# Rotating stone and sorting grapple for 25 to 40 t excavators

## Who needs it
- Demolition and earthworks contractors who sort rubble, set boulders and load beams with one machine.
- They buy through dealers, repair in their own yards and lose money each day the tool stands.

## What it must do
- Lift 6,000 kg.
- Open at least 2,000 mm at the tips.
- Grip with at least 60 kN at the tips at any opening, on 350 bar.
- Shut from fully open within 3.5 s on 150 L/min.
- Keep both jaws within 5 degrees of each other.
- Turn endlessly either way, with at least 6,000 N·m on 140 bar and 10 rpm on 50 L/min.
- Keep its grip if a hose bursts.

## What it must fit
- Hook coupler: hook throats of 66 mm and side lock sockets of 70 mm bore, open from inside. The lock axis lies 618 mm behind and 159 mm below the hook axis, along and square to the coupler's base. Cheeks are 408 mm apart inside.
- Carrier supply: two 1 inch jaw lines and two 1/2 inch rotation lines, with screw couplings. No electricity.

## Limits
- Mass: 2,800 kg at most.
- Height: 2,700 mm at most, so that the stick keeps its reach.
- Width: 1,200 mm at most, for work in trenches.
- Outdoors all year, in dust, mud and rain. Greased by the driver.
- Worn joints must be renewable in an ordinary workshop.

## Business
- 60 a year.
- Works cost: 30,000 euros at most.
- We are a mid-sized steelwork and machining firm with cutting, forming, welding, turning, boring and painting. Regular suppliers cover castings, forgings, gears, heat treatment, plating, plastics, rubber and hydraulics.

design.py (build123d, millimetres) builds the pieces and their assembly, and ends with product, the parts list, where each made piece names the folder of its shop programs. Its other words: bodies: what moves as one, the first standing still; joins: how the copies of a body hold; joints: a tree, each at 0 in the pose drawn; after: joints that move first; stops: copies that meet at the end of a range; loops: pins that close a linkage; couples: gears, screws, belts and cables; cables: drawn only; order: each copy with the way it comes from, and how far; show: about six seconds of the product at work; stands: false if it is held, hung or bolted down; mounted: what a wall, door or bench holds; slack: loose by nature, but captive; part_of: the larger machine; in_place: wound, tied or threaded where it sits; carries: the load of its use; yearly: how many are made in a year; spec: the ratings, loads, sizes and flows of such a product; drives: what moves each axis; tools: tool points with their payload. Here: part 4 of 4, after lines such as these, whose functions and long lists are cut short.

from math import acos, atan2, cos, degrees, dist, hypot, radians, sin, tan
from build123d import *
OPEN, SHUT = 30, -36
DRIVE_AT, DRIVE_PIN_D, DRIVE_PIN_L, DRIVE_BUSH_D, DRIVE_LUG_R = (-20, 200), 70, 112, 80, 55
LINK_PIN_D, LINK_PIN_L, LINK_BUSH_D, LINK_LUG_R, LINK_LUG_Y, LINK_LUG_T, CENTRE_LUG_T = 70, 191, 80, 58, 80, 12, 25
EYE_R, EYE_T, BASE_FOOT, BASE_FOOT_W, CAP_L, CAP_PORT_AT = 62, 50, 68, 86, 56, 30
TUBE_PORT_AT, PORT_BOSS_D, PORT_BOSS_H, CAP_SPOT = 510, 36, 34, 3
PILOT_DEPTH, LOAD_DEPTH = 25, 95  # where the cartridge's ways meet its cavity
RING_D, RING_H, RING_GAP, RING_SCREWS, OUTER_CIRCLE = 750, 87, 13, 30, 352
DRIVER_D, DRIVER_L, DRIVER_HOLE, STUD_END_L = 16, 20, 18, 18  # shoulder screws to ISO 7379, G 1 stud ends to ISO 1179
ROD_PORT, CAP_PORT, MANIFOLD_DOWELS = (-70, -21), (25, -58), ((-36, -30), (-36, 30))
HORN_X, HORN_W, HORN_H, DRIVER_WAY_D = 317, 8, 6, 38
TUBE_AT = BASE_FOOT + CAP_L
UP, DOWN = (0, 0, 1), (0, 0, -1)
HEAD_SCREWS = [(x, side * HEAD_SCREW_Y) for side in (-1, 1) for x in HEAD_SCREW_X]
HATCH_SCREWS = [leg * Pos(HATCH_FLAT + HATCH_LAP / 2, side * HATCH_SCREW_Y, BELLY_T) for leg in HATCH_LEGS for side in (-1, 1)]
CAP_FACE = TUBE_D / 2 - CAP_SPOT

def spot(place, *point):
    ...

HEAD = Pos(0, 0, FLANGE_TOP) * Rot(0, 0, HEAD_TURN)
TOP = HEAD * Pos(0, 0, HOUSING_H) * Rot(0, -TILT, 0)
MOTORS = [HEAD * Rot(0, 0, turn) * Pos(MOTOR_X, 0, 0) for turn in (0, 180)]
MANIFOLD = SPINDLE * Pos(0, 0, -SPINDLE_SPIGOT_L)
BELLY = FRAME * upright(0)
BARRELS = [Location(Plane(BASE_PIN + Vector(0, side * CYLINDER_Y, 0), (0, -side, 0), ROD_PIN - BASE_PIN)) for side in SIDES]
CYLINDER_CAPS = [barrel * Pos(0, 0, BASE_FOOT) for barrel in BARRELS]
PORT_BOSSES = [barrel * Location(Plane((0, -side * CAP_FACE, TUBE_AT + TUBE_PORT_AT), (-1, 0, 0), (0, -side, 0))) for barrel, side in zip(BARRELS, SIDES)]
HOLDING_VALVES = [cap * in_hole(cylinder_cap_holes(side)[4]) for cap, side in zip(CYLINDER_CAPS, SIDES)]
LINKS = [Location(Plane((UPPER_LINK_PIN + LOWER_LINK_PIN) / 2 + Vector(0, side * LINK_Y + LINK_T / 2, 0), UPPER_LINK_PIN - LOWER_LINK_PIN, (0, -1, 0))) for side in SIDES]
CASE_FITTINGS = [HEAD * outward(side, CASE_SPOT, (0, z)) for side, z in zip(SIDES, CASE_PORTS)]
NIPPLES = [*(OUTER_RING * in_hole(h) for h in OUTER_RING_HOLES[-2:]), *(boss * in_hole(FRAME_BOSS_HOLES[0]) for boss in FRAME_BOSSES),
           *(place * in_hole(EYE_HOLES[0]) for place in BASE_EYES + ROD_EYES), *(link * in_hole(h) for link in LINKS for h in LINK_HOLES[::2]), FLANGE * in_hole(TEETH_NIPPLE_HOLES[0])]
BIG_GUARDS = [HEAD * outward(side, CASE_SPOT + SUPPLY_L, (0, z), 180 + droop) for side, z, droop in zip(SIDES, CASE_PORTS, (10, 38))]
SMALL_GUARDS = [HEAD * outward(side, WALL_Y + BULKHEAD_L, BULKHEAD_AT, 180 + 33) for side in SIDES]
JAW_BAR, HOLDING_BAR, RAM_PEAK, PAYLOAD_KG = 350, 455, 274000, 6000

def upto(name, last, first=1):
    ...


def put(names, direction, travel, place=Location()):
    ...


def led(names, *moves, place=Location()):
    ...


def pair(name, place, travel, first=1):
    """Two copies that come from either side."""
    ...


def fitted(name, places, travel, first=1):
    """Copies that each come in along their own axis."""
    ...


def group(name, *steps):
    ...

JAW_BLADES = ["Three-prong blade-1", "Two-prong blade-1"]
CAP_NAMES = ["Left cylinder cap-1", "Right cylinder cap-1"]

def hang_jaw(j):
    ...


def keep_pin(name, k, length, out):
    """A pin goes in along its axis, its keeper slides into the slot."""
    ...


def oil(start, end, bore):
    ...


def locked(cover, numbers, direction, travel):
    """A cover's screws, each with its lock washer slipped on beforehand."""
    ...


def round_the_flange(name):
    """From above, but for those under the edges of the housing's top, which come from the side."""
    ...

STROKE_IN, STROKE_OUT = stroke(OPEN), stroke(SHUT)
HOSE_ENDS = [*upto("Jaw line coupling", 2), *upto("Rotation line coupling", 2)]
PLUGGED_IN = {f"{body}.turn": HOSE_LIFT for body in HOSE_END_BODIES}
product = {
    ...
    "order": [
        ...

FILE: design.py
        group("housing", put("Ring flange-1", UP, 10), put(["Front cross wall-1", "Rear cross wall-1"], UP, 100), put(upto("Housing wall", 2), UP, 400), put([*upto("Tall gusset", 2), *upto("Short gusset", 2)], UP, 400),
              put("Housing top-1", UP, 100, TOP), put(upto("Head dowel", 2), UP, 80, TOP), put("Type plate-1", (0, 1, 0), 200, HEAD),
              led(["Ring plug-1", "Grease nipple-15"], (0, 0, 30), (0, -150, 0), place=HEAD)),
        group("case", put("Joint case-1", UP, 10), {"put": [*upto("Joint seal", 3), *upto("Joint guide ring", 2)], "in_place": "opened"}),
        *(group(f"motor {k}", put([f"Motor case-{k}", f"Motor shaft-{k}"], UP, 10), put(f"Shaft key-{k}", (1, 0, 0), 100, MOTORS[k - 1]), put(f"Pinion-{k}", DOWN, 100), put(f"Pinion set screw-{k}", (1, 0, 0), 80, MOTORS[k - 1])) for k in (1, 2)),
        group("cover", put("Front cover-1", UP, 10), put("Cover lid-1", UP, 40), put(upto("Cover stub", 2), (1, 0, 0), 40, HEAD), put("Badge plate-1", (1, 0, 0), 60, HEAD)),
        group("coupler", put("Coupler base-1", UP, 10), put(upto("Coupler cheek", 2), UP, 100, TOP), *pair("Lock socket", TOP, 100)),
        put("@frame", UP, 10), put("Joint spindle-1", UP, 100), put(upto("Spindle screw", 6), UP, 350),
        put("@manifold", DOWN, 600), put(upto("Manifold screw", 2), DOWN, 600),
        put("@wide jaw", (1, 0, 0), 1300, LINKS[0]), *hang_jaw(0),
        *(led(f"@cylinder {k}", (-30, 0, 0), (0, 0, -50), (-1300, 0, 0)) for k in (1, 2)),
        *(step for k in (0, 1) for step in keep_pin(f"Cylinder pin-{k + 1}", k, DRIVE_PIN_L - 14, [[0, 0, 300]])),
        put("@narrow jaw", (-1, 0, 0), 500), *hang_jaw(1),
        *(step for k in (2, 3) for step in keep_pin(f"Cylinder pin-{k + 1}", k, DRIVE_PIN_L - 14, [[0, 0, 300]])),
        *keep_pin("Link pin-2", 5, LINK_PIN_L - 17, [[-90, 0, -25], [0, 0, -250], [0, -700, 0]]),
        put("Hatch cover-1", DOWN, 200), *fitted("Hatch screw", [BELLY * at for at in HATCH_SCREWS], 150),
        group("ring", put(["Slewing inner ring-1", "Slewing outer ring-1"], UP, 10), {"put": ["Ring seal-1"], "in_place": "wound"}, *fitted("Grease nipple", NIPPLES[:2], 40)),
        put("@ring", UP, 400), put(upto("Inner ring screw", RING_SCREWS), UP, 350), put("@housing", UP, 400),
        *round_the_flange("Ring washer"), *round_the_flange("Outer ring screw"),
        put("@case", UP, 450), put(upto("Case screw", 4), UP, 450), put("Joint cover-1", UP, 300), put(upto("Joint cover screw", 3), UP, 300),
        *pair("Supply fitting", HEAD, 400), *pair("Bulkhead fitting", HEAD, 250),
        led("@motor 1", (0, 0, 110), (400, 0, 0), place=HEAD), put("@motor 2", UP, 500),
        put(upto("Motor screw", 8), UP, 450),
        led(upto("Hose elbow", 2), (-25, 0, 0), (0, 0, -60), (-300, 0, 0), place=HEAD), put("Rotation valve-1", (1, 0, 0), 250, HEAD), put(upto("Valve screw", 4), (1, 0, 0), 200, HEAD),
        led("@cover", (0, 0, HORN_H + 1), (200, 0, 0), place=HEAD), *locked("Cover", (1, 2), (0, -1, 0), 250), *locked("Cover", (3, 4), (0, 1, 0), 250),
        led("Rear cover-1", (-120, 0, -30), (-100, 0, 0), place=HEAD), *locked("Rear cover", (1, 2, 3, 4), (-1, 0, 0), 200),
        put("@coupler", UP, 100, TOP), put(upto("Head screw", len(HEAD_SCREWS)), UP, 450, TOP),
        *fitted("Jaw line guard", BIG_GUARDS, 500), *fitted("Rotation line guard", SMALL_GUARDS, 400), put(HOSE_ENDS, UP, 600),
    ],
    "show": [{"move": PLUGGED_IN, "seconds": 0.7}, {"move": {"stroke 1": STROKE_IN}, "seconds": 0.7}, {"move": {"stroke 1": STROKE_OUT}, "seconds": 1.3}, {"move": {"rotation": -180}, "seconds": 1.4},
             {"move": {"stroke 1": STROKE_IN}, "seconds": 1}, {"move": {"rotation": 0, "stroke 1": 0}, "seconds": 1.2}, {"move": dict.fromkeys(PLUGGED_IN, 0), "seconds": 0.6}],
    "carries": [{"on": JAW_BLADES, "newtons": round(9.81 * PAYLOAD_KG)}],
    "stands": False,
    "mounted": upto("Coupler cheek", 2),  # the carrier's coupler holds them by their hooks and lock sockets
    "part_of": "excavator",
    "spec": {
        "grams": 2200000,
        "loads": [*({"in": part, "bar": HOLDING_BAR} for part in upto("Cylinder tube", 2)), *({"in": part, "bar": JAW_BAR} for part in ("Joint case-1", "Manifold-1"))],
        "work": [{"drive": "stroke 1", "by": "fluid", "out": "wide jaw", "travel": OPEN - SHUT - 1, "newtons": 83e6, "rated": 2 * RAM_PEAK}],
        "mates": [["Joint case-1", "G1"], *([part, "G1/2"] for part in (*CAP_NAMES, "Port boss-1", "Manifold-1"))],
        "flows": [*(oil(spot(fitting, 0, 0, -STUD_END_L - 3), spot(MANIFOLD, x, 30, z), 16) for fitting, (x, z) in zip(CASE_FITTINGS, (ROD_PORT, CAP_PORT))),
                  *(oil(spot(cap, CAP_FACE - 19, 0, CAP_PORT_AT), spot(cap, 14, 0, CAP_PORT_AT), 12) for cap in CYLINDER_CAPS),
                  *(oil(spot(valve, 0, 0, -LOAD_DEPTH), spot(barrel, 0, 0, TUBE_AT + 20), 12) for valve, barrel in zip(HOLDING_VALVES, BARRELS)),
                  *(oil(spot(boss, 0, 0, 4), spot(barrel, 40, 0, TUBE_AT + TUBE_PORT_AT - 30), 4) for boss, barrel in zip(PORT_BOSSES, BARRELS))],
    },
}
